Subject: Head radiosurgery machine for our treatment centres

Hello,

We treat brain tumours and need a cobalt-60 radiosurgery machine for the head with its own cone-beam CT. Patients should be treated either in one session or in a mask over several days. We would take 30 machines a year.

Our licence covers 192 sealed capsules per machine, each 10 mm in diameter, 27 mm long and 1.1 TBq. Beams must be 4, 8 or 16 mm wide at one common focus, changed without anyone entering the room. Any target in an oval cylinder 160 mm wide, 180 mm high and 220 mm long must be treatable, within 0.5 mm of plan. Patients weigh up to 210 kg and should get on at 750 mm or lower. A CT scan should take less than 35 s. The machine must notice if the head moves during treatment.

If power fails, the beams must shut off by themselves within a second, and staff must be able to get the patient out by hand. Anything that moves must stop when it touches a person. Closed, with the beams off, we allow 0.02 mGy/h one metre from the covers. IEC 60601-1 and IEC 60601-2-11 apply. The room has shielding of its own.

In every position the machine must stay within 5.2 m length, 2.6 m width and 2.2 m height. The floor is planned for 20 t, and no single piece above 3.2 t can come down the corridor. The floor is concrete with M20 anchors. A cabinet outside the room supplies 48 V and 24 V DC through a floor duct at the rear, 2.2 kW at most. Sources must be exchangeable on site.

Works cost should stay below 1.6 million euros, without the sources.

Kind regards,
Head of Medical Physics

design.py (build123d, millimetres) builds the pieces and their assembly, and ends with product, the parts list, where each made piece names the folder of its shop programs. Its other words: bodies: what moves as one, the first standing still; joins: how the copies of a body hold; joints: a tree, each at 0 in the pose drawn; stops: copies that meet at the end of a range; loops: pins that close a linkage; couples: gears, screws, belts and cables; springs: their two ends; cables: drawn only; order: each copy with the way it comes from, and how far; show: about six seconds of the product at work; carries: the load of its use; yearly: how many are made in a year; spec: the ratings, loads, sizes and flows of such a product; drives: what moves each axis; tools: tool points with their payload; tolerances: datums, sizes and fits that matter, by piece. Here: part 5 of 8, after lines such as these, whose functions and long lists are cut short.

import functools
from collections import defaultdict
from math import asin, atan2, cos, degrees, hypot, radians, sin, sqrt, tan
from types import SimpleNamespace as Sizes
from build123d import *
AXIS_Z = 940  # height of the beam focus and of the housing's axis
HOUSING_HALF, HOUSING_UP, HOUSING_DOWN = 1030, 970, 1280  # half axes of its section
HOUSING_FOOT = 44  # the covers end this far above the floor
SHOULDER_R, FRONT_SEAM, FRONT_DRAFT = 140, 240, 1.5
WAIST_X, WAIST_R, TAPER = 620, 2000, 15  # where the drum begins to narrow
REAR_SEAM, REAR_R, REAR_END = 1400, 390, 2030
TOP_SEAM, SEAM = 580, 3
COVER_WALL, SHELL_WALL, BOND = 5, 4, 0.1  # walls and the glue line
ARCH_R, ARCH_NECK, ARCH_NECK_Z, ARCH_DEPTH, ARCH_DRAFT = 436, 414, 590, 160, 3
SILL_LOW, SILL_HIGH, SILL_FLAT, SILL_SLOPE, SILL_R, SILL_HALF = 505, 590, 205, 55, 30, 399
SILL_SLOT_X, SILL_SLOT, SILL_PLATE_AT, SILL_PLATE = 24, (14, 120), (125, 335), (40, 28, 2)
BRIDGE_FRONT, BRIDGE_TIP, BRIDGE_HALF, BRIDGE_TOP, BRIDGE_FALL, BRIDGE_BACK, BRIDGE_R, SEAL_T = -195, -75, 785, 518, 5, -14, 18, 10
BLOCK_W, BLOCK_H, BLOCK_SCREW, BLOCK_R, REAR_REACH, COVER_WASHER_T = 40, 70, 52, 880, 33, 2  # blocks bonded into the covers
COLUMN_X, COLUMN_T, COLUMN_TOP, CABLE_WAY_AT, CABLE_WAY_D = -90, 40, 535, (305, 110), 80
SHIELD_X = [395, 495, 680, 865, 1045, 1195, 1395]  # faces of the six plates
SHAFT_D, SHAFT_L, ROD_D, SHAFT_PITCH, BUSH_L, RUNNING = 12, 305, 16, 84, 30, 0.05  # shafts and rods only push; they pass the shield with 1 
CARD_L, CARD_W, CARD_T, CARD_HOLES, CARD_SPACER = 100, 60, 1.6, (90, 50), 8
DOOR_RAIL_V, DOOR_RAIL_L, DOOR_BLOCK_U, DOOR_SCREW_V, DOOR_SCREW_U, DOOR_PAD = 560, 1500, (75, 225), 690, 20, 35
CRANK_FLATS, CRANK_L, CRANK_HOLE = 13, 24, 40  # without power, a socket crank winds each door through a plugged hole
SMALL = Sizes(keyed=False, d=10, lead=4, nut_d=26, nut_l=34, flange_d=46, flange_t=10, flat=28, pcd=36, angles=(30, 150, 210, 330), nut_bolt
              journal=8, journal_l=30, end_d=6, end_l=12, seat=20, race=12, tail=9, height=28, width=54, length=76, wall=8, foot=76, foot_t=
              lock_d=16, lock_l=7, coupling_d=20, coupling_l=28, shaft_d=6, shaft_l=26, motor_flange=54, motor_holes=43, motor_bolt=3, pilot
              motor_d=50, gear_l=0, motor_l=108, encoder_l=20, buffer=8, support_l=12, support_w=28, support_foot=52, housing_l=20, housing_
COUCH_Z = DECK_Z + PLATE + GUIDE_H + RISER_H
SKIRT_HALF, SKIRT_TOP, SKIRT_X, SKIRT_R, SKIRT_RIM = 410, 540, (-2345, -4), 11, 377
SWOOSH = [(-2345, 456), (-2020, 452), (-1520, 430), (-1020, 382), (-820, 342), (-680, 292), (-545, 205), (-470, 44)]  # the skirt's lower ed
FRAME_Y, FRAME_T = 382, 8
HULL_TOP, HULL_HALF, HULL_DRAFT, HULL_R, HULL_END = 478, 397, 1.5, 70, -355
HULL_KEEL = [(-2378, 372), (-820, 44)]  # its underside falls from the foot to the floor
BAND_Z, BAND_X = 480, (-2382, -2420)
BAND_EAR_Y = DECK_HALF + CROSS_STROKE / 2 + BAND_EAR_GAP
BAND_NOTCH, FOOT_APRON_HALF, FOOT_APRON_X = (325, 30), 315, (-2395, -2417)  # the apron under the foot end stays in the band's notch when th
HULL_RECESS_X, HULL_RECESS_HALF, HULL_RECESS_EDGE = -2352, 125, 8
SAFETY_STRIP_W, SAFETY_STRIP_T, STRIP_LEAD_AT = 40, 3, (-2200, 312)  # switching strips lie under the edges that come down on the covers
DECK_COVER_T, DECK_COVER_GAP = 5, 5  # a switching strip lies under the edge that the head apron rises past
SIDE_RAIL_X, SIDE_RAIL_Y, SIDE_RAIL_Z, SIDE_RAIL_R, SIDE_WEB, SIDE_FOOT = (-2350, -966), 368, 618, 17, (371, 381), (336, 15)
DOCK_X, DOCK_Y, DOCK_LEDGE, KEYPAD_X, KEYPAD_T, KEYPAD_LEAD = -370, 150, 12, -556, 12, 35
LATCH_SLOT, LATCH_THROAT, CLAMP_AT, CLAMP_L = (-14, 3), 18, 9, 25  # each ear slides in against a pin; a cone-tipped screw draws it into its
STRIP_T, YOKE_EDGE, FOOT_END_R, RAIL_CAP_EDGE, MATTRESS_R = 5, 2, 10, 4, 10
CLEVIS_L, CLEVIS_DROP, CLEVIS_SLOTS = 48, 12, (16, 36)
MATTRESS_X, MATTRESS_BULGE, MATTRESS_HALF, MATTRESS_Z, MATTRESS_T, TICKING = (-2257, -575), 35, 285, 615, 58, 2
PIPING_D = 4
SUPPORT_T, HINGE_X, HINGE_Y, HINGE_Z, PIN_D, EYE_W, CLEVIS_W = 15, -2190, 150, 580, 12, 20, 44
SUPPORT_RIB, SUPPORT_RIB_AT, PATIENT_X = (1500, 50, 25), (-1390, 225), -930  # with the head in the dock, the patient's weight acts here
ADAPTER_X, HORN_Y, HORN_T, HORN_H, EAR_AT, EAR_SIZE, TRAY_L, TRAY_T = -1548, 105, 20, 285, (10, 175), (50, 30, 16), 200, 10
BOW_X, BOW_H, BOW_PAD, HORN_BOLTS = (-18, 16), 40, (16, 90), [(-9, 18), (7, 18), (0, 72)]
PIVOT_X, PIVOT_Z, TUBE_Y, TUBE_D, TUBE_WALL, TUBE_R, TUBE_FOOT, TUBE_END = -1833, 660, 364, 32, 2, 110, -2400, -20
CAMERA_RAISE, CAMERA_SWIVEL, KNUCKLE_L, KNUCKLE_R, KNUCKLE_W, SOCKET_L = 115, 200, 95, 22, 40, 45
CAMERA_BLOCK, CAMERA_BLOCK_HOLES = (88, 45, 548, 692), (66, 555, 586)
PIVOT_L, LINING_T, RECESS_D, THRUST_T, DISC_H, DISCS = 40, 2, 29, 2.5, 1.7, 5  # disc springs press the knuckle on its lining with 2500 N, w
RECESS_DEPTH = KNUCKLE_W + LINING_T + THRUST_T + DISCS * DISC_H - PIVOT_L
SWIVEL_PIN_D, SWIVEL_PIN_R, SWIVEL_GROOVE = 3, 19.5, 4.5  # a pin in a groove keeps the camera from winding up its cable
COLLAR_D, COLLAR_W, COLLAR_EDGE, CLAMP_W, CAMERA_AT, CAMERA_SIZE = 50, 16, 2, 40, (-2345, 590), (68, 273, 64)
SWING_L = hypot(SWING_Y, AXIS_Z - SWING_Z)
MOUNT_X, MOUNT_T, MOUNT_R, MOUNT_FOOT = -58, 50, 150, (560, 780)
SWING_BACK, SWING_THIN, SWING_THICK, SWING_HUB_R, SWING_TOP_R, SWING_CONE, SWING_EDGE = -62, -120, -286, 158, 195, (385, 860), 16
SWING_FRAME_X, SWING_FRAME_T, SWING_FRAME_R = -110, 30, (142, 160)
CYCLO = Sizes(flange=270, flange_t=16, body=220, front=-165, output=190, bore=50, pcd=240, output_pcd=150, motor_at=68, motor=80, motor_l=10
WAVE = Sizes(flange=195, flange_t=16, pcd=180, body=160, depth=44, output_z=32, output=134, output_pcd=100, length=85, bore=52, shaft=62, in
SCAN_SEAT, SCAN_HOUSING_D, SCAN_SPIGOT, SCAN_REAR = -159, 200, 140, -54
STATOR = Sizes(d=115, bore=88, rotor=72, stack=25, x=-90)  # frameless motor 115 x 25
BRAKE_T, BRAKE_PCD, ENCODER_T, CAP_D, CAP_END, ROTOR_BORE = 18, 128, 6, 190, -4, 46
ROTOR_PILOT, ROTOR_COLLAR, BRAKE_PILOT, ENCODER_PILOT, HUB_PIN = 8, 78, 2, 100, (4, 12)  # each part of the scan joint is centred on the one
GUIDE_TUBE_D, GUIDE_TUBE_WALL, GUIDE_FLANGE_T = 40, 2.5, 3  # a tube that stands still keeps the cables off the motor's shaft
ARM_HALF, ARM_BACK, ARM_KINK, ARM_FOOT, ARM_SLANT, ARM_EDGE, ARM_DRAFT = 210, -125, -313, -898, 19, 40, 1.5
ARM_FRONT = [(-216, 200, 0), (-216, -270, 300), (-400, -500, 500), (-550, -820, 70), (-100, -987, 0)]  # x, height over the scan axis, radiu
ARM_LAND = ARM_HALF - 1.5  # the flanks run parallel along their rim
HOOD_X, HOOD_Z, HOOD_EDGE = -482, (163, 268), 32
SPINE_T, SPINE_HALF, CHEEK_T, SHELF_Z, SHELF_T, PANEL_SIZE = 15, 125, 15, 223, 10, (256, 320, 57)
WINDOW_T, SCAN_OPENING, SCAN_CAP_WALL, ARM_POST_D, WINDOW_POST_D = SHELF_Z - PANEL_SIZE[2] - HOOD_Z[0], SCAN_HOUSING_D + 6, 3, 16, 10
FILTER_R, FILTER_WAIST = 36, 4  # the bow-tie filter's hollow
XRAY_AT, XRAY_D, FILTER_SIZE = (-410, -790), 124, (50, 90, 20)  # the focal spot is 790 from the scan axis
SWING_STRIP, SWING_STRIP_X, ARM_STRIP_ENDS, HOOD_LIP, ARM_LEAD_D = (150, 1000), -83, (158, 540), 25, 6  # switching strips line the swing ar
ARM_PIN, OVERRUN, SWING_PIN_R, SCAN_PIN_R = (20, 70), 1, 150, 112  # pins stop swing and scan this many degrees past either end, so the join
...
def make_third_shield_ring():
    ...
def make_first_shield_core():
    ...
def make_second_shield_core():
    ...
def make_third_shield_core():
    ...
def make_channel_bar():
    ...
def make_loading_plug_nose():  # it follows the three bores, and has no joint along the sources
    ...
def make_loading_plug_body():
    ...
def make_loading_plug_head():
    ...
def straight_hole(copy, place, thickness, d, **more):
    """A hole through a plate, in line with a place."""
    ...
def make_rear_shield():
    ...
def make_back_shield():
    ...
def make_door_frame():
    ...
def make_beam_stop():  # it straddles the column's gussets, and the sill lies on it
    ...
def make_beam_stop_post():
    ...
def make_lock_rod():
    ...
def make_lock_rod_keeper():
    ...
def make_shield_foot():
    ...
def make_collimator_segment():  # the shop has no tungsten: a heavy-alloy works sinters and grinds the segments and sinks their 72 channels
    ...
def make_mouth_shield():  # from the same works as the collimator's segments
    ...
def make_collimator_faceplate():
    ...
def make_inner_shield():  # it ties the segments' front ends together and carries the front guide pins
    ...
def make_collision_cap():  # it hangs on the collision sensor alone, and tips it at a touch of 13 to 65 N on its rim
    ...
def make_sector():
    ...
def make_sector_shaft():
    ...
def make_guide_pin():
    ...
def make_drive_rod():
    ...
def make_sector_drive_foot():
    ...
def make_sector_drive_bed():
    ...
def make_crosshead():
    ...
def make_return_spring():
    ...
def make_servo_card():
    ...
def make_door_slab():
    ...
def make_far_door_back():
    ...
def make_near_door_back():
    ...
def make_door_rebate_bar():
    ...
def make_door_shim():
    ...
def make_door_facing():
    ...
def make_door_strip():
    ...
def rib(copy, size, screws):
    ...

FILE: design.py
def clevis(copy, top, slot_top, screws):
    with BuildPart() as fork:
        block(-CLEVIS_L / 2, CLEVIS_L / 2, -CLEVIS_W / 2, CLEVIS_W / 2, -CLEVIS_DROP, top)
        block(-CLEVIS_L, CLEVIS_L, -EYE_W / 2 - 0.2, EYE_W / 2 + 0.2, -CLEVIS_DROP, slot_top, Mode.SUBTRACT)
        screw_holes(fork, copy, tapped=[screws])
        drilled(copy, [(frame((0, CLEVIS_W / 2, 0), Y), PIN_D - 0.2, CLEVIS_W + 2, {"ream": PIN_D - 0.02})])
    return fork.part


def make_support_clevis():
    return clevis(CLEVISES, SUPPORT_Z - HINGE_Z, CLEVIS_SLOTS[0], CLEVIS_SCREWS)


def make_actuator_clevis():
    return clevis(LOW_CLEVIS, COUCH_Z - LOW_PIN.Z, CLEVIS_SLOTS[1], LOW_CLEVIS_SCREWS)


def mattress_plan(inset):
    (foot, head), half = MATTRESS_X, MATTRESS_HALF
    with BuildSketch() as plan:
        with BuildLine():
            ThreePointArc((foot, -half), (foot - MATTRESS_BULGE, 0), (foot, half))
            Polyline((foot, half), (head - 60, half), (head, half - 70), (head, 70 - half), (head - 60, -half), (foot, -half))
        make_face()
        fillet(plan.vertices(), 32)
        if inset:
            offset(amount=-inset)
    return plan.sketch


def make_mattress_support():
    with BuildPart() as support:
        extrude(mattress_plan(3), SUPPORT_T, dir=Z)
        screw_holes(support, SUPPORT, clear=[CLEVIS_SCREWS, SUPPORT_RIB_SCREWS])
    return support.part


def make_support_rib():
    return rib(SUPPORT_RIBS, SUPPORT_RIB, SUPPORT_RIB_SCREWS)


def mattress_pad(inset):
    with BuildPart() as pad:
        extrude(mattress_plan(inset), MATTRESS_T + TICKING - inset, dir=Z)
        fillet(pad.edges().group_by(Axis.Z)[-1], MATTRESS_R - inset)
    return pad.part


def make_mattress_core():
    return mattress_pad(TICKING)


def make_mattress_cover():
    with BuildPart() as cover:
        add(mattress_pad(0))
        add(mattress_pad(TICKING), mode=Mode.SUBTRACT)
    return cover.part


def make_mattress_piping():
    reach = (MATTRESS_R + PIPING_D / 2) * sin(radians(45))
    seam = Pos(0, 0, MATTRESS_T + TICKING - MATTRESS_R + reach) * mattress_plan(MATTRESS_R - reach).wire()
    with BuildPart() as piping:
        with BuildSketch(Plane(seam @ 0, z_dir=seam % 0)):
            Circle(PIPING_D / 2)
        sweep(path=seam)
    return piping.part


def make_mask_adapter():
    pad, top = BOW_PAD
    with BuildPart() as adapter:
        with BuildSketch(Plane.XZ.offset(50)):  # a rib along the tray
            add(outline([(0, 0), (TRAY_L - 45, 0), (TRAY_L - 45, TRAY_T + 4), (0, 55)]))
        extrude(amount=16)
        mirror(about=Plane.XZ)
        with BuildSketch(Plane.YZ.offset(BOW_X[0])):  # the bow under the neck
            add(outline(both_sides([(HORN_Y, 0), (HORN_Y, top), (HORN_Y - pad, top, 6), (HORN_Y - pad - 4, BOW_H, 30)], 0)))
        extrude(amount=BOW_X[1] - BOW_X[0])
        with BuildSketch():  # the tray for the head cushion, with holes for the mask's push pins
            add(outline(both_sides([(0, 90), (TRAY_L, 76, 60)])))
            with Locations(*[(x, i * 74) for i in SIDES for x in (45, 85, 125)]):
                Circle(3, mode=Mode.SUBTRACT)
        extrude(amount=TRAY_T)
        with Locations(*[ADAPTER.at.inverse() * insert for insert in HORN_INSERTS.places]):
            Cylinder(3, 26, mode=Mode.SUBTRACT)
    return adapter.part


def make_adapter_horn():
    with BuildPart() as horn:
        with BuildSketch():
            with BuildLine():
                Spline((-22, 0), (-18, 90), (-4, 170), (-14, 230), (-40, HORN_H - 3))
                Line((-40, HORN_H - 3), (-32, HORN_H))
                Spline((-32, HORN_H), (6, 236), (24, 170), (16, 90), (22, 0))
                Line((22, 0), (-22, 0))
            make_face()
        extrude(amount=HORN_T, dir=Z)
        screw_holes(horn, HORNS, clear=[HORN_SCREWS, EAR_SCREWS])
        drilled(HORNS, [(Pos(x, z, HORN_T), 4.1, HORN_T + 1, {}) for x, _, z in MARKER_POINTS[:2]])
    return horn.part


def make_adapter_ear():
    length, reach, height = EAR_SIZE
    with BuildPart() as ear:
        block(-length / 2, length / 2, 0, reach, -height / 2, height / 2)
        screw_holes(ear, EARS, tapped=[EAR_SCREWS])
        drilled(EARS, [(Pos(0, DOCK_Y - DOCK_LEDGE + CLAMP_AT - HORN_Y - HORN_T, height / 2), 3, 6, {"countersink": 7})])  # the clamp screw's seat
    return ear.part


# ======== Camera arm
def make_camera_block():
    width, depth, low, high = CAMERA_BLOCK
    face = depth - 5
    with BuildPart() as mount:
        with BuildSketch():
            add(outline(both_sides([(width / 2, low - 2, 5), (width / 2, high - 12, 12), (width / 2 - 22, high, 12)], 0)))
        extrude(amount=depth)
        block(-width, width, SIDE_RAIL_Z - 20, high, face, depth, Mode.SUBTRACT)
        screw_holes(mount, CAMERA_MOUNT, clear=[CAMERA_MOUNT_SCREWS])
        pin = (CAMERA_MOUNT.at.inverse() * STOP_PIN.at).position
        drilled(CAMERA_MOUNT, [(Pos(0, PIVOT_Z, face), 8.5, 23, {"tap": 10, "tap_depth": 20}), (Pos(pin.X, pin.Y, face), 7.8, 22, {"ream": 7.98})])
    return mount.part


def make_camera_knuckle():
    with BuildPart() as knuckle:
        with BuildSketch():
            add(outline(both_sides([(-KNUCKLE_L, KNUCKLE_R, 3), (0, KNUCKLE_R)])))
            Circle(KNUCKLE_R)
        extrude(amount=KNUCKLE_W)
        with Locations(frame((-KNUCKLE_L, 0, KNUCKLE_W / 2), X)):
            Cylinder(TUBE_D / 2 + 0.05, SOCKET_L, align=LOW, mode=Mode.SUBTRACT)
        disc(RECESS_D, KNUCKLE_W - RECESS_DEPTH, KNUCKLE_W, mode=Mode.SUBTRACT)
        drilled(KNUCKLE, [(Pos(0, 0, KNUCKLE_W), 11.8, KNUCKLE_W + 2, {"ream": 12.02}), (frame((-KNUCKLE_L + SOCKET_L, 0, KNUCKLE_W / 2), -X), 14, 22, {}),
                          (Pos(-KNUCKLE_L + SOCKET_L + 14, 0, KNUCKLE_W), 12, KNUCKLE_W / 2 + 3, {})])  # pivot, and the cable's way out
    return knuckle.part


TUBE_LEGS = (TUBE_START.X - TUBE_FOOT, TUBE_Y - TUBE_END)


def make_camera_tube():
    with BuildPart() as tube:
        with BuildLine():
            FilletPolyline((0, 0), (-TUBE_LEGS[0], 0), (-TUBE_LEGS[0], -TUBE_LEGS[1]), radius=TUBE_R)
        with BuildSketch(Plane.YZ):
            Circle(TUBE_D / 2)
            Circle(TUBE_D / 2 - TUBE_WALL, mode=Mode.SUBTRACT)
        sweep()
    return tube.part


def make_tube_collar():
    with BuildPart() as collar:
        add(sleeve(COLLAR_D, TUBE_D + 0.1, COLLAR_W, COLLAR_EDGE))
        drilled(COLLARS, [(frame((SWIVEL_PIN_R, 0, 0), -Z), SWIVEL_PIN_D - 0.2, 10, {"ream": SWIVEL_PIN_D - 0.02})])
    return collar.part


def swivel_groove():
    play = degrees(0.1 / SWIVEL_PIN_R)
    with BuildSketch() as groove:
        SlotArc(Edge.make_circle(SWIVEL_PIN_R, start_angle=play - CAMERA_SWIVEL, end_angle=-play), SWIVEL_PIN_D + 0.2)
    return groove.sketch.face()


def make_camera_clamp():
    x, pad = CAMERA_AT[0] - TUBE_FOOT, CAMERA_AT[1] + CAMERA_SIZE[2] / 2 - PIVOT_Z
    with BuildPart() as clamp:
        with BuildSketch() as plan:
            Circle(KNUCKLE_R + 1)
            add(outline([(14, 14), (x - 12, pad + 10, 8), (x + 12, pad + 10), (x + 12, pad), (26, pad), (6, -18)]))
            fillet([v for v in plan.vertices() if abs(hypot(v.X, v.Y) - KNUCKLE_R - 1) < 0.01 and abs(v.Y) > 0.01], 7)
            Circle(TUBE_D / 2 + 0.1, mode=Mode.SUBTRACT)
        extrude(amount=CLAMP_W)
        extrude(swivel_groove(), SWIVEL_GROOVE, dir=Z, mode=Mode.SUBTRACT)
        screw_holes(clamp, CAMERA_CLAMP, clear=[CAMERA_SCREWS])
        drilled(CAMERA_CLAMP, [(frame((0, KNUCKLE_R + 1, CLAMP_W / 2), Y), 5, 13, {"tap": 6, "tap_depth": 11})])
    return clamp.part


# ======== Swing arm
def stadium(hub_r, top_r):
    """The outline round the pivot and the scan axis."""
    s = (hub_r - top_r) / SWING_L
    c = sqrt(1 - s * s)
    with BuildSketch() as plan:
        with BuildLine():
            ThreePointArc((-hub_r * c, hub_r * s), (0, -hub_r), (hub_r * c, hub_r * s))
            Line((hub_r * c, hub_r * s), (top_r * c, SWING_L + top_r * s))
            ThreePointArc((top_r * c, SWING_L + top_r * s), (0, SWING_L + top_r), (-top_r * c, SWING_L + top_r * s))
            Line((-top_r * c, SWING_L + top_r * s), (-hub_r * c, hub_r * s))
        make_face()
    return plan.sketch.face()


def make_swing_frame():
    with BuildPart() as arm:
        with BuildSketch():
            add(stadium(*SWING_FRAME_R))
            Circle(CYCLO.body / 2, mode=Mode.SUBTRACT)
            with Locations((0, SWING_L)):
                Circle(SCAN_SPIGOT / 2 + 0.03, mode=Mode.SUBTRACT)
            with Locations((0, 300), (0, 540), (0, 780)):
                RectangleRounded(150, 190, 45, mode=Mode.SUBTRACT)
        extrude(amount=SWING_FRAME_T)
        screw_holes(arm, SWING_FRAME, clear=[CYCLO_CASE_SCREWS, SCAN_HOUSING_SCREWS], tapped=[SWING_COVER_SCREWS, SWING_SHELL_SCREWS, HUB_STUDS])
        for pin in SWING_ENDS.places + SCAN_STOP.places:
            straight_hole(SWING_FRAME, pin, SWING_FRAME_T, ARM_PIN[0] - 0.2, ream=ARM_PIN[0] - 0.02)
    return arm.part


SCAN_FLANGE, SCAN_LENGTH, STATOR_SEAT = SWING_FRAME_X - SCAN_SEAT, SCAN_REAR - SCAN_SEAT, STATOR.x + STATOR.stack - SCAN_SEAT
SCAN_OUTSIDE = [(SCAN_HOUSING_D / 2 - 1, 0), (SCAN_HOUSING_D / 2, 1), (SCAN_HOUSING_D / 2, SCAN_FLANGE), (SCAN_SPIGOT / 2, SCAN_FLANGE), (SCAN_SPIGOT / 2, SCAN_LENGTH - 1), (SCAN_SPIGOT / 2 - 1, SCAN_LENGTH)]
SCAN_INSIDE = [(WAVE.body / 2 + 1, 0), (WAVE.body / 2, 1), (WAVE.body / 2, WAVE.depth + 0.5), (STATOR.d / 2 + 1, WAVE.depth + 0.5), (STATOR.d / 2, WAVE.depth + 1.5),
               (STATOR.d / 2, STATOR_SEAT), (STATOR.d / 2 - 2, STATOR_SEAT), (STATOR.d / 2 - 2, SCAN_LENGTH)]

def make_scan_housing():
    with BuildPart() as housing:
        add(turned([*SCAN_OUTSIDE, *reversed(SCAN_INSIDE)]))
        screw_holes(housing, SCAN_HOUSING, tapped=[SCAN_HOUSING_SCREWS, WAVE_SCREWS, BRAKE_SCREWS])
        drilled(SCAN_HOUSING, [(frame((0, -SCAN_SPIGOT / 2, SCAN_LENGTH - 6), -Y), 8, 17, {})])  # motor leads
    return housing.part


ROTOR_L, ROTOR_SEAT = ROTOR_END - ROTOR_X, STATOR.x - ROTOR_X
ROTOR_NOSE = [(WAVE.bore / 2 - 0.515, -ROTOR_PILOT), (WAVE.bore / 2 - 0.015, 0.5 - ROTOR_PILOT), (WAVE.bore / 2 - 0.015, 0), (ROTOR_COLLAR / 2, 0)]
ROTOR_BODY = [(ROTOR_COLLAR / 2, ROTOR_SEAT), (STATOR.rotor / 2 - 0.02, ROTOR_SEAT), (STATOR.rotor / 2 - 0.02, ROTOR_L - 0.5), (STATOR.rotor / 2 - 0.52, ROTOR_L)]


def make_scan_rotor_shaft():
    with BuildPart() as shaft:
        add(turned([(ROTOR_BORE / 2, -ROTOR_PILOT), *ROTOR_NOSE, *ROTOR_BODY, (ROTOR_BORE / 2, ROTOR_L)]))
        screw_holes(shaft, ROTOR_SHAFT, clear=[ROTOR_SCREWS])
        drilled(ROTOR_SHAFT, [(ROTOR_SHAFT.at.inverse() * HUB_KEY.at * Pos(0, 0, HUB_PIN[1] - 4), HUB_PIN[0] - 0.2, HUB_PIN[1] - 2, {"ream": HUB_PIN[0] - 0.02})])
    return shaft.part


def make_cable_guide_tube():
    r, end, hood = GUIDE_TUBE_D / 2, SPINE_X + SPINE_T + 3 - ROTOR_END, STATOR.rotor / 2 + 2
    with BuildPart() as tube:
        add(turned([(r - GUIDE_TUBE_WALL, end, 1), (r, end, 1), (r, 5), (hood, 5), (hood, 0), (SCAN_SPIGOT / 2, 0), (SCAN_SPIGOT / 2, GUIDE_FLANGE_T), (hood + GUIDE_TUBE_WALL, GUIDE_FLANGE_T),
                    (hood + GUIDE_TUBE_WALL, 5 + GUIDE_TUBE_WALL, 2), (r - GUIDE_TUBE_WALL, 5 + GUIDE_TUBE_WALL, 4)]))  # the flange bridges the shaft's screws
        with PolarLocations(BRAKE_PCD / 2, 4, 45):
            Cylinder(METRIC[4][1] / 2, 3 * GUIDE_FLANGE_T, mode=Mode.SUBTRACT)
    return tube.part


def swing_skin(wall):
    draft, back = tan(radians(ARM_DRAFT)), SWING_BACK + 25
    ring = lambda z: Pos(0, 0, z) * stadium(*(r - wall + (z - SWING_BACK) * draft for r in (SWING_HUB_R, SWING_TOP_R)))
    slide = wall * tan(atan2(SWING_THIN - SWING_THICK, SWING_CONE[1] - SWING_CONE[0]) / 2)
    with BuildPart() as skin:
        loft([ring(back), ring(SWING_THICK - 10)], ruled=True)
        front = turned([(0, 0), (0, SWING_THIN + wall), (SWING_CONE[0] - slide, SWING_THIN + wall, 200 + wall), (SWING_CONE[1] - slide, SWING_THICK + wall, 200 - wall), (1300, SWING_THICK + wall), (1300, 0)])
        add(Pos(0, SWING_L, 0) * Rot(0, 0, 90) * front, mode=Mode.INTERSECT)
        rim = [e for e in skin.edges() if e.bounding_box().max.Z < SWING_THIN + wall + 1 and abs(e.distance_to(skin.part.faces().sort_by(Axis.Z)[-1])) > 1
               and ring(e.position_at(0.5).Z).outer_wire().distance_to(e.position_at(0.5)) < 0.05]
        fillet(rim, SWING_EDGE - wall)
    return skin.part


def make_swing_arm_shell():
    with BuildPart() as shell:
        formed(swing_skin, SHELL_WALL, -400, 400, -400, 1500, -400, SWING_BACK)
        disc(SCAN_OPENING, SWING_THIN - 5, SWING_THIN + 10, y=SWING_L, mode=Mode.SUBTRACT)
        pin = (SWING_SHELL.at.inverse() * SCAN_STOP.at).position
        disc(ARM_PIN[0] + 2, SWING_THIN - 5, SWING_THIN + 10, pin.X, pin.Y, Mode.SUBTRACT)
        screw_holes(shell, SWING_SHELL, clear=[SWING_SHELL_SCREWS, HUB_SCREWS], depth=SHELL_WALL)
        drilled(SWING_SHELL, [(SWING_AT.inverse() * lead, ARM_LEAD_D, SHELL_WALL + 2, {}) for lead in SWING_LEADS])
    return shell.part


def make_swing_arm_back():
    with BuildPart() as cover:
        with BuildSketch():
            add(stadium(SWING_HUB_R - SHELL_WALL - 1, SWING_TOP_R - SHELL_WALL - 1))
            Circle(CYCLO.flange / 2 + 2, mode=Mode.SUBTRACT)
            SlotArc(Edge.make_circle(SWING_PIN_R, start_angle=90 - SWING_PIN_TURN, end_angle=90 + SWING_PIN_TURN), ARM_PIN[0] + 8, mode=Mode.SUBTRACT)  # the stop pins meet here
            with Locations((0, SWING_L)):
                Circle(CAP_D / 2 - 4, mode=Mode.SUBTRACT)
        extrude(amount=SHELL_WALL)
        screw_holes(cover, SWING_COVER, clear=[SWING_COVER_SCREWS])
    return cover.part


def cap_skin(wall):
    height = CAP_END - SWING_BACK - wall
    return turned([(0, -25), (CAP_D / 2 - wall + 25 * tan(radians(3)), -25), (CAP_D / 2 - wall - height * tan(radians(3)), height, 14 - wall), (0, height)])


def make_scan_cap():
    with BuildPart() as cap:
        formed(cap_skin, SCAN_CAP_WALL, -200, 200, -200, 200, BOND, 100)
    return cap.part


def post(copy, d, length, top, bottom=None):
    """A round post with a screw in its top, and a stud in its foot."""
    with BuildPart() as rod:
        disc(d, 0, length)
        screw_holes(rod, copy, tapped=[top])
        if bottom:
            stud_holes(rod, copy, bottom, bottom.grip)
    return rod.part


def make_hub_post():
    return post(HUB_POSTS, ARM_POST_D, SWING_FRAME_X - SWING_THICK - SHELL_WALL, HUB_SCREWS, HUB_STUDS)


# ======== C-arm
def make_c_arm_spine():
    with BuildPart() as spine:
        with BuildSketch():
            Rectangle(2 * SPINE_HALF, 260)
            Circle(WAVE.bore / 2, mode=Mode.SUBTRACT)
            SlotOverall(230, 26, rotation=90, mode=Mode.SUBTRACT)  # cable ways to the panel and the tube
        extrude(amount=SPINE_T)
        screw_holes(spine, SPINE, clear=[SPINE_SCREWS], tapped=[CHEEK_SCREWS])
    return spine.part


def arm_profile(inset):
    return Face(outline([*ARM_FRONT, (ARM_FRONT[-1][0], ARM_FRONT[0][1])]).outer_wire().offset_2d(-inset)) if inset else outline([*ARM_FRONT, (ARM_FRONT[-1][0], ARM_FRONT[0][1])])


def slant_point(down, inset=0):
    """x and height of a point on the C-arm's lower back, or an inset in front of it."""
    point = (SLANT * Pos(0, -down, -inset)).position
    return point.X, point.Z


def keel_point(along, inset):
    point = (KEEL * Pos(along, 0, -inset)).position
    return point.X, point.Z


BACK_KINK = (CHEEK_BACK, ARM_KINK + SHELL_WALL * tan(radians(ARM_SLANT / 2)))


def make_c_arm_cheek():
    with BuildPart() as cheek:
        with BuildSketch():
            add(outline([(SPINE_X, SHELF_Z), (SPINE_X, -290, 300), (-385, -510, 400), keel_point(24, 22) + (50,), keel_point(80, SHELL_WALL), keel_point(215, SHELL_WALL),
                         slant_point(580, SHELL_WALL), (BACK_KINK[0], BACK_KINK[1], 60), (CHEEK_BACK, SHELF_Z)]))
            add(outline([(-255, -440, 20), (-362, -560, 30), (-410, -680, 30), (-292, -680, 30)]), mode=Mode.SUBTRACT)
        extrude(amount=CHEEK_T)
        screw_holes(cheek, CHEEKS, clear=[CHEEK_SCREWS, XRAY_SCREWS, SCAN_BLOCK_SCREWS], tapped=[SHELF_SCREWS, ARM_COVER_SCREWS, ARM_SHELL_SCREWS, SHELL_TAB_SCREWS])
    return cheek.part


def make_scan_stop_block():
    length, reach, height = SCAN_BLOCK
    with BuildPart() as stop:
        block(-length / 2, length / 2, -reach, 0, -height, 0)
        screw_holes(stop, SCAN_BLOCKS, tapped=[SCAN_BLOCK_SCREWS])
    return stop.part


def make_beam_filter():
    with BuildPart() as bowtie:
        Box(*FILTER_SIZE, align=LOW)
        with BuildSketch(Plane.YZ):
            with Locations((0, FILTER_R + FILTER_WAIST)):
                Circle(FILTER_R)
        extrude(amount=FILTER_SIZE[0], both=True, mode=Mode.SUBTRACT)
        screw_holes(bowtie, FILTER, clear=[FILTER_SCREWS])
    return bowtie.part


def make_detector_shelf():
    with BuildPart() as shelf:
        with BuildSketch():
            add(outline(both_sides([(HOOD_X + 20, 180, 25), (CHEEK_BACK - 2, 180, 10)])))
            with Locations((PANEL_MIDDLE, 0)):
                RectangleRounded(140, 200, 25, mode=Mode.SUBTRACT)
        extrude(amount=SHELF_T)
        screw_holes(shelf, SHELF, clear=[SHELF_SCREWS, PANEL_SCREWS, HOOD_SCREWS, WINDOW_POST_SCREWS])
    return shelf.part


def arm_skin(wall):
    half = lambda x: ARM_HALF - wall + (x - ARM_BACK) * tan(radians(ARM_DRAFT))
    with BuildPart() as skin:
        extrude(Plane.XZ * arm_profile(wall), 2 * ARM_HALF, both=True)
        extrude(outline(both_sides([(x, half(x)) for x in (-600, 0)])), 1100, both=True, mode=Mode.INTERSECT)
        box = skin.part.bounding_box()
        fillet([e for e in skin.edges() if abs(e.center().Y) > ARM_HALF / 2 and e.center().X < box.max.X - 1 and e.center().Z < box.max.Z - 1], ARM_EDGE - wall)
    return skin.part


def make_c_arm_shell():
    with BuildPart() as shell:
        formed(arm_skin, SHELL_WALL, -700, ARM_BACK, -ARM_LAND, ARM_LAND, ARM_FOOT, HOOD_Z[0] - 1)
        with Locations(SLANT):
            block(-300, 300, -900, 0, 0, 400, Mode.SUBTRACT)
        screw_holes(shell, ARM_SHELL, clear=[ARM_SHELL_SCREWS])
        drilled(ARM_SHELL, [(lead, ARM_LEAD_D, SHELL_WALL + 2, {}) for lead in ARM_LEADS])
    return shell.part


def arm_safety_strip(side):
    """It follows the rear edge of a flank, which passes the swing arm."""
    (top, down), width = ARM_STRIP_ENDS, SAFETY_STRIP_W
    flank = [(x, arm_flank(x) + BOND) for x in (ARM_BACK, ARM_BACK - (ARM_HALF - ARM_LAND) / tan(radians(ARM_DRAFT)), HOOD_X)]
    band = [(ARM_BACK, top), (ARM_BACK, ARM_KINK), slant_point(down), slant_point(down, width), (ARM_BACK - width, ARM_KINK + width * tan(radians(ARM_SLANT / 2))), (ARM_BACK - width, top)]
    with BuildPart() as strip:
        extrude(outline([(x, side * y) for x, y in flank] + [(x, side * (y + SAFETY_STRIP_T)) for x, y in reversed(flank)]), -ARM_FOOT, both=True)
        extrude(Plane.XZ * outline(band), 2 * ARM_HALF, both=True, mode=Mode.INTERSECT)
    return strip.part


ARM_BACK_R, ARM_BACK_L, ARM_BACK_HALVES, ARM_BACK_TOP = 56, 606, (ARM_HALF - SHELL_WALL - 3.5, ARM_HALF - SHELL_WALL - 9), HOOD_Z[1] - SHELL_WALL - 2


def make_c_arm_back():
    with BuildPart() as back:
        with BuildSketch(Plane.XZ):
            add(outline([(ARM_BACK, ARM_BACK_TOP), (ARM_BACK, ARM_KINK, ARM_BACK_R + SHELL_WALL), slant_point(ARM_BACK_L), slant_point(ARM_BACK_L, SHELL_WALL), (*BACK_KINK, ARM_BACK_R), (CHEEK_BACK, ARM_BACK_TOP)]))
        extrude(amount=ARM_HALF, both=True)
        upper, lower = ARM_BACK_HALVES
        keep = extrude(Plane.YZ * outline(both_sides([(upper, ARM_BACK_TOP, 40), (upper, ARM_KINK - 100)], 0)), 400, dir=-X, mode=Mode.PRIVATE) & slab(-400, 0, -300, 300, ARM_KINK - 20, 400)
        with BuildSketch(Plane(SLANT), mode=Mode.PRIVATE) as foot:
            add(outline(both_sides([(upper, 0), (upper, -30), (lower, -ARM_BACK_L, 45)], 0)))
        add(keep.fuse(extrude(foot.sketch, 20, both=True, mode=Mode.PRIVATE)), mode=Mode.INTERSECT)
        with Locations(across(ARM_BACK)):
            disc(2 * SCAN_PIN_R + ARM_PIN[0] + 4, -10, 10, mode=Mode.SUBTRACT)  # wide enough for the stop pin
        screw_holes(back, ARM_COVER, clear=[ARM_COVER_SCREWS])
    return back.part


def make_shell_tab():
    with BuildPart() as tab:
        with BuildSketch():
            add(outline(both_sides([(SPINE_HALF + CHEEK_T + 10, z, 5) for z in (HOOD_Z[0] - 30, HOOD_Z[0] + 36)], 0)))
        extrude(amount=TAB_T)
        screw_holes(tab, SHELL_TAB, clear=[SHELL_TAB_SCREWS])
    return tab.part


def hood_skin(wall):
    draft = tan(radians(ARM_DRAFT))
    inset = lambda z: wall + 2 + (z - HOOD_Z[0]) * draft
    ring = lambda z: Pos(0, 0, z) * outline(both_sides([(HOOD_X - 2 + inset(z), ARM_HALF + 1 - inset(z), 48 - inset(z)), (ARM_BACK + 90 - inset(z), ARM_HALF + 1 - inset(z), 48 - inset(z))]))
    with BuildPart() as skin:
        loft([ring(HOOD_Z[0] - 25), ring(HOOD_Z[1] - wall)], ruled=True)
        fillet(skin.edges().group_by(Axis.Z)[-1], HOOD_EDGE - wall)
    return skin.part


def make_detector_hood():
    with BuildPart() as hood:
        formed(hood_skin, SHELL_WALL, -600, ARM_BACK, -300, 300, HOOD_Z[0], 400)
        drilled(HOOD, [(lead, ARM_LEAD_D, SHELL_WALL + 2, {}) for lead in HOOD_LEADS])
    return hood.part


def make_hood_safety_edge():  # it wraps the hood's rim, and frames the window
    low, neck, t = HOOD_Z[0], ARM_FRONT[0][0] - 4, SAFETY_STRIP_T
    with BuildPart() as edge:
        add(hood_skin(-t - BOND) & slab(-600, ARM_BACK, -300, 300, low - t - BOND, low + SAFETY_STRIP_W))
        add(hood_skin(-BOND) & slab(-600, 0, -300, 300, low - BOND, 400), mode=Mode.SUBTRACT)
        block(neck, 0, -300, 300, 0, low, Mode.SUBTRACT)
        with BuildSketch():
            add(outline(both_sides([(HOOD_X + HOOD_LIP, ARM_HALF - HOOD_LIP, 20), (0, ARM_HALF - HOOD_LIP)])))
        extrude(amount=low, mode=Mode.SUBTRACT)
    return edge.part


def make_hood_post():
    return post(HOOD_POSTS, ARM_POST_D, HOOD_POST_L, HOOD_SCREWS)


def make_detector_window():
    with BuildPart() as window:
        with BuildSketch():
            add(outline(both_sides([(HOOD_X + SHELL_WALL + 1, ARM_HALF - SHELL_WALL - 2.5, 42), (ARM_FRONT[0][0] - 1, ARM_HALF - SHELL_WALL - 2.5, 3)])))
        extrude(amount=WINDOW_T)
        screw_holes(window, WINDOW, clear=[WINDOW_SCREWS])
    return window.part


def make_window_post():
    with BuildPart() as rod:
        disc(WINDOW_POST_D, 0, PANEL_SIZE[2])
        screw_holes(rod, WINDOW_POSTS, tapped=[WINDOW_POST_SCREWS, WINDOW_SCREWS])
    return rod.part


# ======== Couch covers
def make_skirt_frame():
    top, rear = SKIRT_TOP - COVER_WALL, COLUMN_X + COLUMN_T
    with BuildPart() as rail:
        with BuildSketch():
            add(outline([(SKIRT_X[0] + 9, top), (SKIRT_X[0] + 9, HULL_TOP + 4), (-2290, HULL_TOP + 4), (-2270, 450), (HULL_END + 10, 410, 40), (-280, 130, 20), (rear, 130), (rear, top)]))
        extrude(amount=FRAME_T)
        screw_holes(rail, SKIRT_FRAMES, clear=[SKIRT_FRAME_SCREWS, FOOT_BAND_SCREWS], tapped=[SKIRT_SCREWS, HULL_SCREWS])
    return rail.part


def make_foot_band():
    (corner, crown), back = BAND_X, SKIRT_X[0]
    with BuildPart() as band:
        with BuildSketch() as plan:
            with BuildLine():
                side = [(corner, SKIRT_HALF), (back - 1, SKIRT_HALF), (back - 1, FRAME_Y), (back + 60, FRAME_Y), (back + 60, BAND_EAR_Y), (back - 1, BAND_EAR_Y)]
                Polyline(*both_sides(side))
                ThreePointArc((corner, -SKIRT_HALF), (crown, 0), (corner, SKIRT_HALF))
            make_face()
            fillet([v for v in plan.vertices() if abs(v.X - corner) < 0.1], 25)
            fillet([v for v in plan.vertices() if abs(v.X - back + 1) < 0.1 and abs(v.Y) < FRAME_Y + 1], 9)
        extrude(amount=SKIRT_TOP - BAND_Z)
        block(back - 1, back + 61, -SKIRT_HALF, SKIRT_HALF, SKIRT_TOP - BAND_Z - COVER_WALL - 1, SKIRT_TOP, Mode.SUBTRACT)  # the ears lie under the skirts
        block(crown - 1, back, -BAND_NOTCH[0], BAND_NOTCH[0], SKIRT_TOP - BAND_Z - BAND_NOTCH[1], SKIRT_TOP, Mode.SUBTRACT)
        screw_holes(band, FOOT_BAND, tapped=[FOOT_BAND_SCREWS])
    return band.part


def make_foot_apron():
    (corner, crown), back, half = FOOT_APRON_X, SKIRT_X[0] - 1, FOOT_APRON_HALF
    with BuildPart() as apron:
        with BuildSketch():
            with BuildLine():
                Polyline((corner, half), (back, half), (back, -half), (corner, -half))
                ThreePointArc((corner, -half), (crown, 0), (corner, half))
            make_face()
        extrude(amount=BAND_NOTCH[1], dir=Z)
    return apron.part


def hull_skin(wall):
    (foot, high), (heel, low) = HULL_KEEL
    draft, top = tan(radians(HULL_DRAFT)), HULL_TOP + 25
    half = lambda z: HULL_HALF - wall - (HULL_TOP - z) * draft
    profile = outline([(foot - 10, top + 60), (foot + 10, high), (heel, low, 1500), (HULL_END + 120, low), (HULL_END + 120, top + 60)]).outer_wire()
    with BuildPart() as skin:
        extrude(Plane.XZ * Face(profile.offset_2d(-wall) if wall else profile), 500, both=True)
        extrude(Plane.YZ * outline(both_sides([(half(0), 0), (half(top), top)], 0)), 2500, dir=-X, mode=Mode.INTERSECT)
        fillet([e for e in skin.edges() if e.center().Z < top - 1 and e.center().X < HULL_END + 100 and (abs(e.center().Y) > 100 or e.center().X < foot + 50)], HULL_R - wall)
        recess = outline(both_sides([(foot - 100, HULL_RECESS_HALF + 20, 5), (HULL_RECESS_X, HULL_RECESS_HALF, 15)])).outer_wire()
        extrude(Pos(0, 0, top + 5) * Face(recess.offset_2d(wall) if wall else recess), top - high + 100, dir=-Z, taper=-HULL_DRAFT, mode=Mode.SUBTRACT)
        fillet([e for e in skin.edges(Select.NEW) if e.center().Z < top - 1], HULL_RECESS_EDGE - wall)
    return skin.part


def make_couch_hull():
    with BuildPart() as hull:
        formed(hull_skin, SHELL_WALL, -2500, HULL_END, -500, 500, 0, HULL_TOP)
        screw_holes(hull, HULL, clear=[HULL_SCREWS])
    return hull.part


def skirt_outline():
    return [(*p, 0 if k in (0, len(SWOOSH) - 1) else (9000, 4500, 1600, 700, 480, 280)[k - 1]) for k, p in enumerate(SWOOSH)] + [(SKIRT_X[1], HOUSING_FOOT)]


def skirt(k):
    side, inner, under = SIDES[k], SKIRT_HALF - COVER_WALL, SKIRT_TOP - COVER_WALL
    section = [(SKIRT_HALF, 0), (SKIRT_HALF, SKIRT_TOP, SKIRT_R + COVER_WALL), (SKIRT_RIM, SKIRT_TOP), (SKIRT_RIM, under), (inner, under, SKIRT_R), (inner, 0)]
    with BuildPart() as panel:
        extrude(Plane.YZ.offset(SKIRT_X[0]) * outline([(side * y, *rest) for y, *rest in section]), SKIRT_X[1] - SKIRT_X[0], dir=X)
        extrude(Plane.XZ * outline([*skirt_outline(), (SKIRT_X[1], 600), (SKIRT_X[0], 600)]), 500, both=True, mode=Mode.INTERSECT)
        screw_holes(panel, SKIRTS[k], clear=[SKIRT_SCREWS])
    return panel.part


def make_near_skirt():
    return skirt(0)


def make_far_skirt():
    return skirt(1)


def bridge_skin(wall, side):
    plan = outline([(BRIDGE_FRONT - 70, SKIRT_HALF - 50), (BRIDGE_FRONT - 70, SKIRT_HALF - 14), (BRIDGE_FRONT, SKIRT_HALF + 5, 40), (BRIDGE_TIP, BRIDGE_HALF - 3, 30), (20, BRIDGE_HALF + 1), (20, SKIRT_HALF - 50)]).outer_wire()
    roof = Plane((BRIDGE_BACK, SKIRT_HALF, BRIDGE_TOP - wall), z_dir=(-tan(radians(2)), tan(radians(BRIDGE_FALL)), 1))
    with BuildPart() as skin:
        extrude(Face(plan.offset_2d(-wall, kind=Kind.INTERSECTION) if wall else plan), 600, dir=Z)
        split(bisect_by=roof, keep=Keep.BOTTOM)
        fillet([e for e in skin.faces().sort_by(Axis.Z)[-1].edges() if e.center().Y > SKIRT_HALF - 25 and e.center().X < 10], BRIDGE_R - wall)
    return skin.part if side > 0 else skin.part.mirror(Plane.XZ)


def bridging_cover(side, back):
    with BuildPart() as cover:
        formed(lambda wall: bridge_skin(wall, side), SHELL_WALL, -400, back, side * (SKIRT_HALF + BOND), side * 900, HOUSING_FOOT, 700)
    return cover.part


def make_near_bridging_cover():
    return bridging_cover(-1, BRIDGE_BACK)


def make_far_bridging_cover():  # it ends in front of the arm's mount
    return bridging_cover(1, MOUNT_X - 2)


def make_bridge_seal():
    roof = lambda y: BRIDGE_TOP - (y - SKIRT_HALF) * tan(radians(BRIDGE_FALL))
    start, outer, inner = SKIRT_HALF + 1, BRIDGE_HALF + 10, BRIDGE_HALF - 25
    with BuildPart() as seal:
        with BuildSketch():
            add(outline([(-start, roof(start) + 8), (-outer, roof(outer) + 8, 20), (-outer, HOUSING_FOOT), (-inner, HOUSING_FOOT), (-inner, roof(inner) - 22, 10), (-start, roof(start) - 22)]))
        extrude(amount=SEAL_T)
    return seal.part


def make_deck_cover():
    with BuildPart() as cover:
        with BuildSketch():
            add(outline(both_sides([(x, SKIRT_RIM - 1, 4) for x in (DECK_COVER_FRONT, SKIRT_X[1])])))
        extrude(amount=DECK_COVER_T)
        screw_holes(cover, DECK_COVER, clear=[DECK_COVER_SCREWS])
    return cover.part


SILL_X, SILL_RUN = (8, ARCH_DEPTH), (SILL_HIGH - SILL_LOW) / tan(radians(SILL_SLOPE))


def sill_slot():
    return outline([(SILL_SLOT_X + x, y, 3) for x, y in both_sides([(i * SILL_SLOT[0] / 2, SILL_SLOT[1] / 2) for i in SIDES])])

def make_sill():
    t, shift = SHELL_WALL, SHELL_WALL * tan(radians(SILL_SLOPE / 2))
    top = [(SILL_FLAT, SILL_LOW, SILL_R), (SILL_FLAT + SILL_RUN, SILL_HIGH, SILL_R + t), (SILL_HALF, SILL_HIGH)]
    under = [(SILL_HALF, SILL_HIGH - t), (SILL_FLAT + SILL_RUN + shift, SILL_HIGH - t, SILL_R), (SILL_FLAT + shift, SILL_LOW - t, SILL_R + t)]
    with BuildPart() as sill:
        extrude(Plane.YZ.offset(SILL_X[0]) * outline(both_sides(top + under, 0)), SILL_X[1] - SILL_X[0], dir=X)
        extrude(sill_slot(), SILL_HIGH, dir=Z, mode=Mode.SUBTRACT)
        screw_holes(sill, SILL, clear=[SILL_SCREWS, SILL_PLATE_SCREWS])
    return sill.part


def make_sill_plate():
    with BuildPart() as plate:
        with BuildSketch():
            RectangleRounded(*SILL_PLATE[:2], 3)
        extrude(amount=SILL_PLATE[2])
        screw_holes(plate, SILL_PLATES, clear=[SILL_PLATE_SCREWS])
    return plate.part


def make_sill_block():
    with BuildPart() as bumper:
        with BuildSketch(Plane.XZ):
            add(outline([(-140, 0), (-2, 0), (-2, 1), (26, 1), (26, 43, 4), (-122, 43, 8)]))
        extrude(amount=14, both=True)
    return bumper.part


# ======== Housing covers
def housing_ring(x, inset, low_inset):
    """The housing's section at x: half an ellipse above the axis and a taller one below."""
    a, up, down = HOUSING_HALF - inset, HOUSING_UP - inset, HOUSING_DOWN - low_inset
    corners = [(a, 0), (a, up), (0, up), (-a, up), (-a, 0), (-a, -down), (0, -down), (a, -down), (a, 0)]
    return Wire([Edge.make_bezier(*[(x, y, AXIS_Z + z) for y, z in corners[k:k + 3]], weights=[1, sqrt(0.5), 1]) for k in (0, 2, 4, 6)])


def lofted(*runs):
    """One solid through runs of rings (x, inset, inset below); each run begins where the one before it ends."""
    lofts = [Solid.make_loft([housing_ring(*ring) for ring in run], ruled=len(run) == 2) for run in runs]
    ends = [lofts[0].faces().filter_by(GeomType.PLANE).sort_by(Axis.X)[0], lofts[-1].faces().filter_by(GeomType.PLANE).sort_by(Axis.X)[-1]]
    return Solid(Shell([f for solid in lofts for f in solid.faces() if f.geom_type != GeomType.PLANE] + ends)).fix()


def sweep_of(degree, steps):
    return [radians(degree * k / steps) for k in range(steps + 1)]


def front_skin(wall):
    draft, r = tan(radians(FRONT_DRAFT)), SHOULDER_R - wall
    centre = SHOULDER_R / cos(radians(FRONT_DRAFT)) + (FRONT_SEAM - SHOULDER_R) * draft
    shoulder = [(SHOULDER_R - r * cos(t), centre - r * sin(t), centre - r * sin(t)) for t in sweep_of(90 - FRONT_DRAFT, 10)]
    end = shoulder[-1][1] - (FRONT_SEAM + 30 - shoulder[-1][0]) * draft
    return lofted(shoulder, [shoulder[-1], (FRONT_SEAM + 30, end, end)])


def keyhole(inset, x):
    """The arch's outline at x: round above, drawn in a little below, and open to the floor."""
    r, neck = ARCH_R - inset, ARCH_NECK - inset
    with BuildSketch(Plane.YZ.offset(x)) as arch:
        with BuildLine():
            crown = ThreePointArc((-r, AXIS_Z), (0, AXIS_Z + r), (r, AXIS_Z))
            TangentArc((r, AXIS_Z), (neck, ARCH_NECK_Z), tangent=crown % 1)
            TangentArc((-r, AXIS_Z), (-neck, ARCH_NECK_Z), tangent=crown % 1)
            Polyline((neck, ARCH_NECK_Z), (neck, inset), (-neck, inset), (-neck, ARCH_NECK_Z))
        make_face()
    return arch.sketch.face()


def make_front_cover():
    with BuildPart() as cover:
        formed(front_skin, COVER_WALL, -10, FRONT_SEAM, -1200, 1200, HOUSING_FOOT, 2000)
        extrude(keyhole(0, -5), 20, dir=X, mode=Mode.SUBTRACT)
        drilled(FRONT_COVER, [(CABLE_HOLE * Pos(0, 0, 5), GROMMET_D, 16, {})])  # the imaging arm's cables
    return cover.part


def arch_skin(wall):
    ring = lambda x: keyhole(wall - SHELL_WALL + (x - COVER_WALL) * tan(radians(ARCH_DRAFT)), x)
    with BuildPart() as skin:
        loft([ring(-25), ring(ARCH_DEPTH + 15)], ruled=True)
    return skin.part


def make_arch_liner():
    with BuildPart() as liner:
        formed(arch_skin, SHELL_WALL, COVER_WALL + BOND, ARCH_DEPTH, -600, 600, SILL_LOW, 1500)
    return liner.part


def taper_ring(x, wall):
    return x - wall * sin(radians(TAPER)), taper_inset(x) + wall * cos(radians(TAPER)), wall


def drum_skin(wall):
    waist = [(WAIST_X + (WAIST_R - wall) * sin(t), WAIST_R - (WAIST_R - wall) * cos(t), wall) for t in sweep_of(TAPER, 6)]
    return lofted([(FRONT_SEAM - 40, wall, wall), waist[0]], waist, [waist[-1], taper_ring(REAR_SEAM + 40, wall)])


def drum_cover(y0, y1, z0, wall=COVER_WALL, side=None):
    with BuildPart() as cover:
        formed(drum_skin, wall, FRONT_SEAM + SEAM, REAR_SEAM, y0, y1, z0, 2000)
        if side is not None:
            drilled(SIDE_COVERS[side], [(CRANK_PLUGS.places[side], CRANK_HOLE, wall + 2, {})])
    return cover.part


def make_top_cover():
    return drum_cover(-TOP_SEAM, TOP_SEAM, AXIS_Z, SHELL_WALL)


def make_near_side_cover():
    return drum_cover(-1200, -TOP_SEAM - SEAM, HOUSING_FOOT, side=0)


def make_far_side_cover():
    return drum_cover(TOP_SEAM + SEAM, 1200, HOUSING_FOOT, side=1)


def rear_skin(wall):
    centre_x, r = REAR_END - REAR_R, REAR_R - wall
    start = taper_inset(centre_x + REAR_R * sin(radians(TAPER)))
    centre = start + REAR_R * cos(radians(TAPER))
    turns = [radians(TAPER) + t for t in sweep_of(90 - TAPER, 10)]
    dome = [(centre_x + r * sin(t), centre - r * cos(t), centre - start - r * cos(t)) for t in turns]
    return lofted([(*taper_ring(REAR_SEAM - 30, wall)[:2], dome[0][2]), dome[0]], dome)


def rear_cover(k):  # two halves
    with BuildPart() as cover:
        formed(rear_skin, COVER_WALL, REAR_SEAM + SEAM, REAR_END + 50, SIDES[k] * SEAM / 2, SIDES[k] * 1200, HOUSING_FOOT, 2000)
        drilled(REAR_COVERS[k], [(washer, METRIC[8][1], COVER_WALL + 0.5, {}) for washer in REAR_WASHERS.share(k, 2).places])
    return cover.part


def make_near_rear_cover():
    return rear_cover(0)


def make_far_rear_cover():
    return rear_cover(1)


def cover_block(z0, z1, fall, height=BLOCK_H):
    """A block whose back is curved to a cover's inside, and falls by this angle toward the rear."""
    with BuildPart() as pad:
        block(-BLOCK_W / 2, BLOCK_W / 2, -height, 20, z0, z1)
        with Locations(Rot(fall, 0, 0) * Pos(0, -BLOCK_R - 0.03, 0)):
            Cylinder(BLOCK_R, 400, mode=Mode.INTERSECT)
    return pad.part


def make_front_cover_block():
    with BuildPart() as pad:
        add(cover_block(-60, 0, -FRONT_DRAFT))
        block(-BLOCK_W / 2, BLOCK_W / 2, -BLOCK_H, -30, 0, SHIELD_X[0] - FRONT_SEAM)
        disc(9, SHIELD_X[0] - FRONT_SEAM - 25, SHIELD_X[0] - FRONT_SEAM, y=-BLOCK_SCREW, mode=Mode.SUBTRACT)  # for a threaded insert
    return pad.part


def make_side_cover_block():
    with BuildPart() as pad:
        add(cover_block(0, BLOCK_W, 0))
        drilled(SIDE_BLOCKS, [(frame((0, -BLOCK_SCREW, 0), -Z), 10.3, BLOCK_W + 1, {"countersink": 13})])
    return pad.part


def make_rear_cover_block():
    with BuildPart() as pad:
        add(cover_block(0, BLOCK_W, TAPER, BLOCK_H + REAR_REACH))
        screw_holes(pad, REAR_BLOCKS, clear=[REAR_BLOCK_SCREWS])
    return pad.part


def make_rear_cover_post():
    with BuildPart() as rod:
        disc(POST_D, 0, POST_L)
        drilled(REAR_POSTS, [(Pos(0, 0, POST_L), 6.8, 18, {"tap": 8, "tap_depth": 15.5})])
        stud_holes(rod, REAR_POSTS, REAR_POST_STUDS, REAR_POST_STUDS.grip)
    return rod.part


def make_crank_plug():
    r = CRANK_HOLE / 2 + 0.1
    return turned([(0, -COVER_WALL - 2), (r - 1, -COVER_WALL - 2), (r, -COVER_WALL), (r, 0), (r + 4, 0), (r + 3, 2), (0, 2)])


# ======== Electrics
def make_electronics_plate():
    with BuildPart() as plate:
        with BuildSketch():
            add(outline(both_sides([(BOARD_HALF, z, 8) for z in BOARD_Z], 0)))
        extrude(amount=BOARD_T)
        screw_holes(plate, BOARD, clear=[BOARD_SCREWS], tapped=[UNIT_SCREWS])
    return plate.part


def make_connector_panel():
    t = PANEL_T
    with BuildPart() as panel:
        with BuildSketch(Plane.XZ):
            add(outline([(-PANEL_FOOT, 0), (0, 0, 2 * t), (0, PANEL_H), (-t, PANEL_H), (-t, t, t), (-PANEL_FOOT, t)]))
        extrude(amount=PANEL_HALF, both=True)
        with Locations(*[INLET_PANEL.at.inverse() * p for p in INLETS.places]):
            Cylinder(INLET_HOLE / 2, 10, mode=Mode.SUBTRACT)
        screw_holes(panel, INLET_PANEL, clear=[INLET_SCREWS])
    return panel.part

def placed(piece, shape):
    return [place * shape for place in PLACES[piece]]


if __name__ == "__main__":
    assembly = Compound(children=[
        *placed("Base plate", make_base_plate()),  # Base plate
        *placed("Lift column", make_lift_column()),  # Lift column
        *placed("Column gusset", make_column_gusset()),  # Column gusset
        *placed("Cable bush", sleeve(CABLE_WAY_D - 0.1, CABLE_WAY_D - 10, COLUMN_T)),  # Cable bush
        *placed("Arm mount", make_arm_mount()),  # Arm mount
        *placed("Mount foot", make_mount_foot()),  # Mount foot
        *placed("Mount facing", make_mount_facing()),  # Mount facing
        *placed("Front shield", make_front_shield()),  # Front shield
        *placed("First shield ring", make_first_shield_ring()),  # First shield ring
        *placed("Second shield ring", make_second_shield_ring()),  # Second shield ring
        *placed("Third shield ring", make_third_shield_ring()),  # Third shield ring
        *placed("First shield core", make_first_shield_core()),  # First shield core
        *placed("Second shield core", make_second_shield_core()),  # Second shield core
        *placed("Third shield core", make_third_shield_core()),  # Third shield core
        *placed("Channel bar", make_channel_bar()),  # Channel bar
        *placed("Rear shield", make_rear_shield()),  # Rear shield
        *placed("Back shield", make_back_shield()),  # Back shield
        *placed("Washer M20", sleeve(37, 21, 3)),  # Washer M20
        *placed("Nut M20", hexagon_nut(30, 20, 18)),  # Nut M20
        *placed("Shield foot", make_shield_foot()),  # Shield foot
        *placed("Shield dowel", dowel(20, 60, 2)),  # Shield dowel
        *placed("Relieved pin", make_relieved_pin()),  # Relieved pin
        *placed("Shield shim", make_shield_shim()),  # Shield shim
        *placed("Loading plug nose", make_loading_plug_nose()),  # Loading plug nose
        *placed("Loading plug body", make_loading_plug_body()),  # Loading plug body
        *placed("Loading plug head", make_loading_plug_head()),  # Loading plug head
        *placed("Mouth shield", make_mouth_shield()),  # Mouth shield
        *placed("Door frame", make_door_frame()),  # Door frame
        *placed("Beam stop", make_beam_stop()),  # Beam stop
        *placed("Beam stop post", make_beam_stop_post()),  # Beam stop post
        *placed("Collimator segment", make_collimator_segment()),  # Collimator segment
        *placed("Collimator faceplate", make_collimator_faceplate()),  # Collimator faceplate
        *placed("Collimator bearing", make_collimator_bearing()),  # Collimator bearing
        *placed("Dowel 12x40", dowel(PIN_D, 40)),  # Dowel 12x40
        *placed("Lock rod", make_lock_rod()),  # Lock rod
        *placed("Lock rod keeper", make_lock_rod_keeper()),  # Lock rod keeper
        *placed("Inner shield", make_inner_shield()),  # Inner shield
        *placed("Collision sensor", make_collision_sensor()),  # Collision sensor
        *placed("Collision sensor flange", make_collision_sensor_flange()),  # Collision sensor flange
        *placed("Collision cap", make_collision_cap()),  # Collision cap
        *placed("Sector", make_sector()),  # Sector
        *placed("Sealed source", make_sealed_source()),  # Sealed source
        *placed("Sector shaft", make_sector_shaft()),  # Sector shaft
        *placed("Drive rod", make_drive_rod()),  # Drive rod
        *placed("Rod bush", sleeve(20.04, ROD_D, BUSH_L, 0.5)),  # Rod bush
        *placed("Guide pin", make_guide_pin()),  # Guide pin
        *placed("Sector drive foot", make_sector_drive_foot()),  # Sector drive foot
        *placed("Return spring", make_return_spring()),  # Return spring
        *placed("Sector ball screw", make_ball_screw(SECTOR_DRIVE)),  # Sector ball screw
        *placed("Sector ball nut", make_ball_nut(SECTOR_DRIVE)),  # Sector ball nut
        *placed("Sector bearing bracket", make_bearing_bracket(SECTOR_DRIVE)),  # Sector bearing bracket
        *placed("Sector bracket inner ring", sleeve(SMALL.race, SMALL.journal, SMALL.seat)),  # Sector bracket inner ring
        *placed("Sector lock nut", sleeve(SMALL.lock_d, SMALL.journal, SMALL.lock_l, 0.5)),  # Sector lock nut
        *placed("Sector coupling", make_coupling(SMALL)),  # Sector coupling
        *placed("Sector motor", make_motor(SECTOR_DRIVE)),  # Sector motor
        *placed("Sector motor shaft", make_motor_shaft(SMALL)),  # Sector motor shaft
        *placed("Sector end support", make_end_support(SECTOR_DRIVE)),  # Sector end support
        *placed("Sector buffer", sleeve(SMALL.nut_d - 2, SMALL.race + 2, SMALL.buffer)),  # Sector buffer
        *placed("Crosshead", make_crosshead()),  # Crosshead
        *placed("Star knob", make_star_knob()),  # Star knob
        *placed("Encoder head", make_encoder_head()),  # Encoder head
        *placed("Sector scale", make_scale(SECTOR_DRIVE)),  # Sector scale
        *placed("Sector drive bed", make_sector_drive_bed()),  # Sector drive bed
        *placed("Home sensor", make_home_sensor()),  # Home sensor
        *placed("Servo card", make_servo_card()),  # Servo card
        *placed("Card spacer", sleeve(6, 3.2, CARD_SPACER)),  # Card spacer
        *placed("Door slab", make_door_slab()),  # Door slab
        *placed("Far door back", make_far_door_back()),  # Far door back
        *placed("Near door back", make_near_door_back()),  # Near door back
        *placed("Door shim", make_door_shim()),  # Door shim
        *placed("Door rebate bar", make_door_rebate_bar()),  # Door rebate bar
        *placed("Door edge", make_door_edge()),  # Door edge
        *placed("Door facing", make_door_facing()),  # Door facing
        *placed("Door strip", make_door_strip()),  # Door strip
        *placed("Door rail", make_rail(DOOR_RAIL_L)),  # Door rail
        *placed("Door carriage", make_carriage(DOOR_GUIDES)),  # Door carriage
        *placed("Door ball screw", make_ball_screw(DOOR_DRIVE)),  # Door ball screw
        *placed("Door ball nut", make_ball_nut(DOOR_DRIVE)),  # Door ball nut
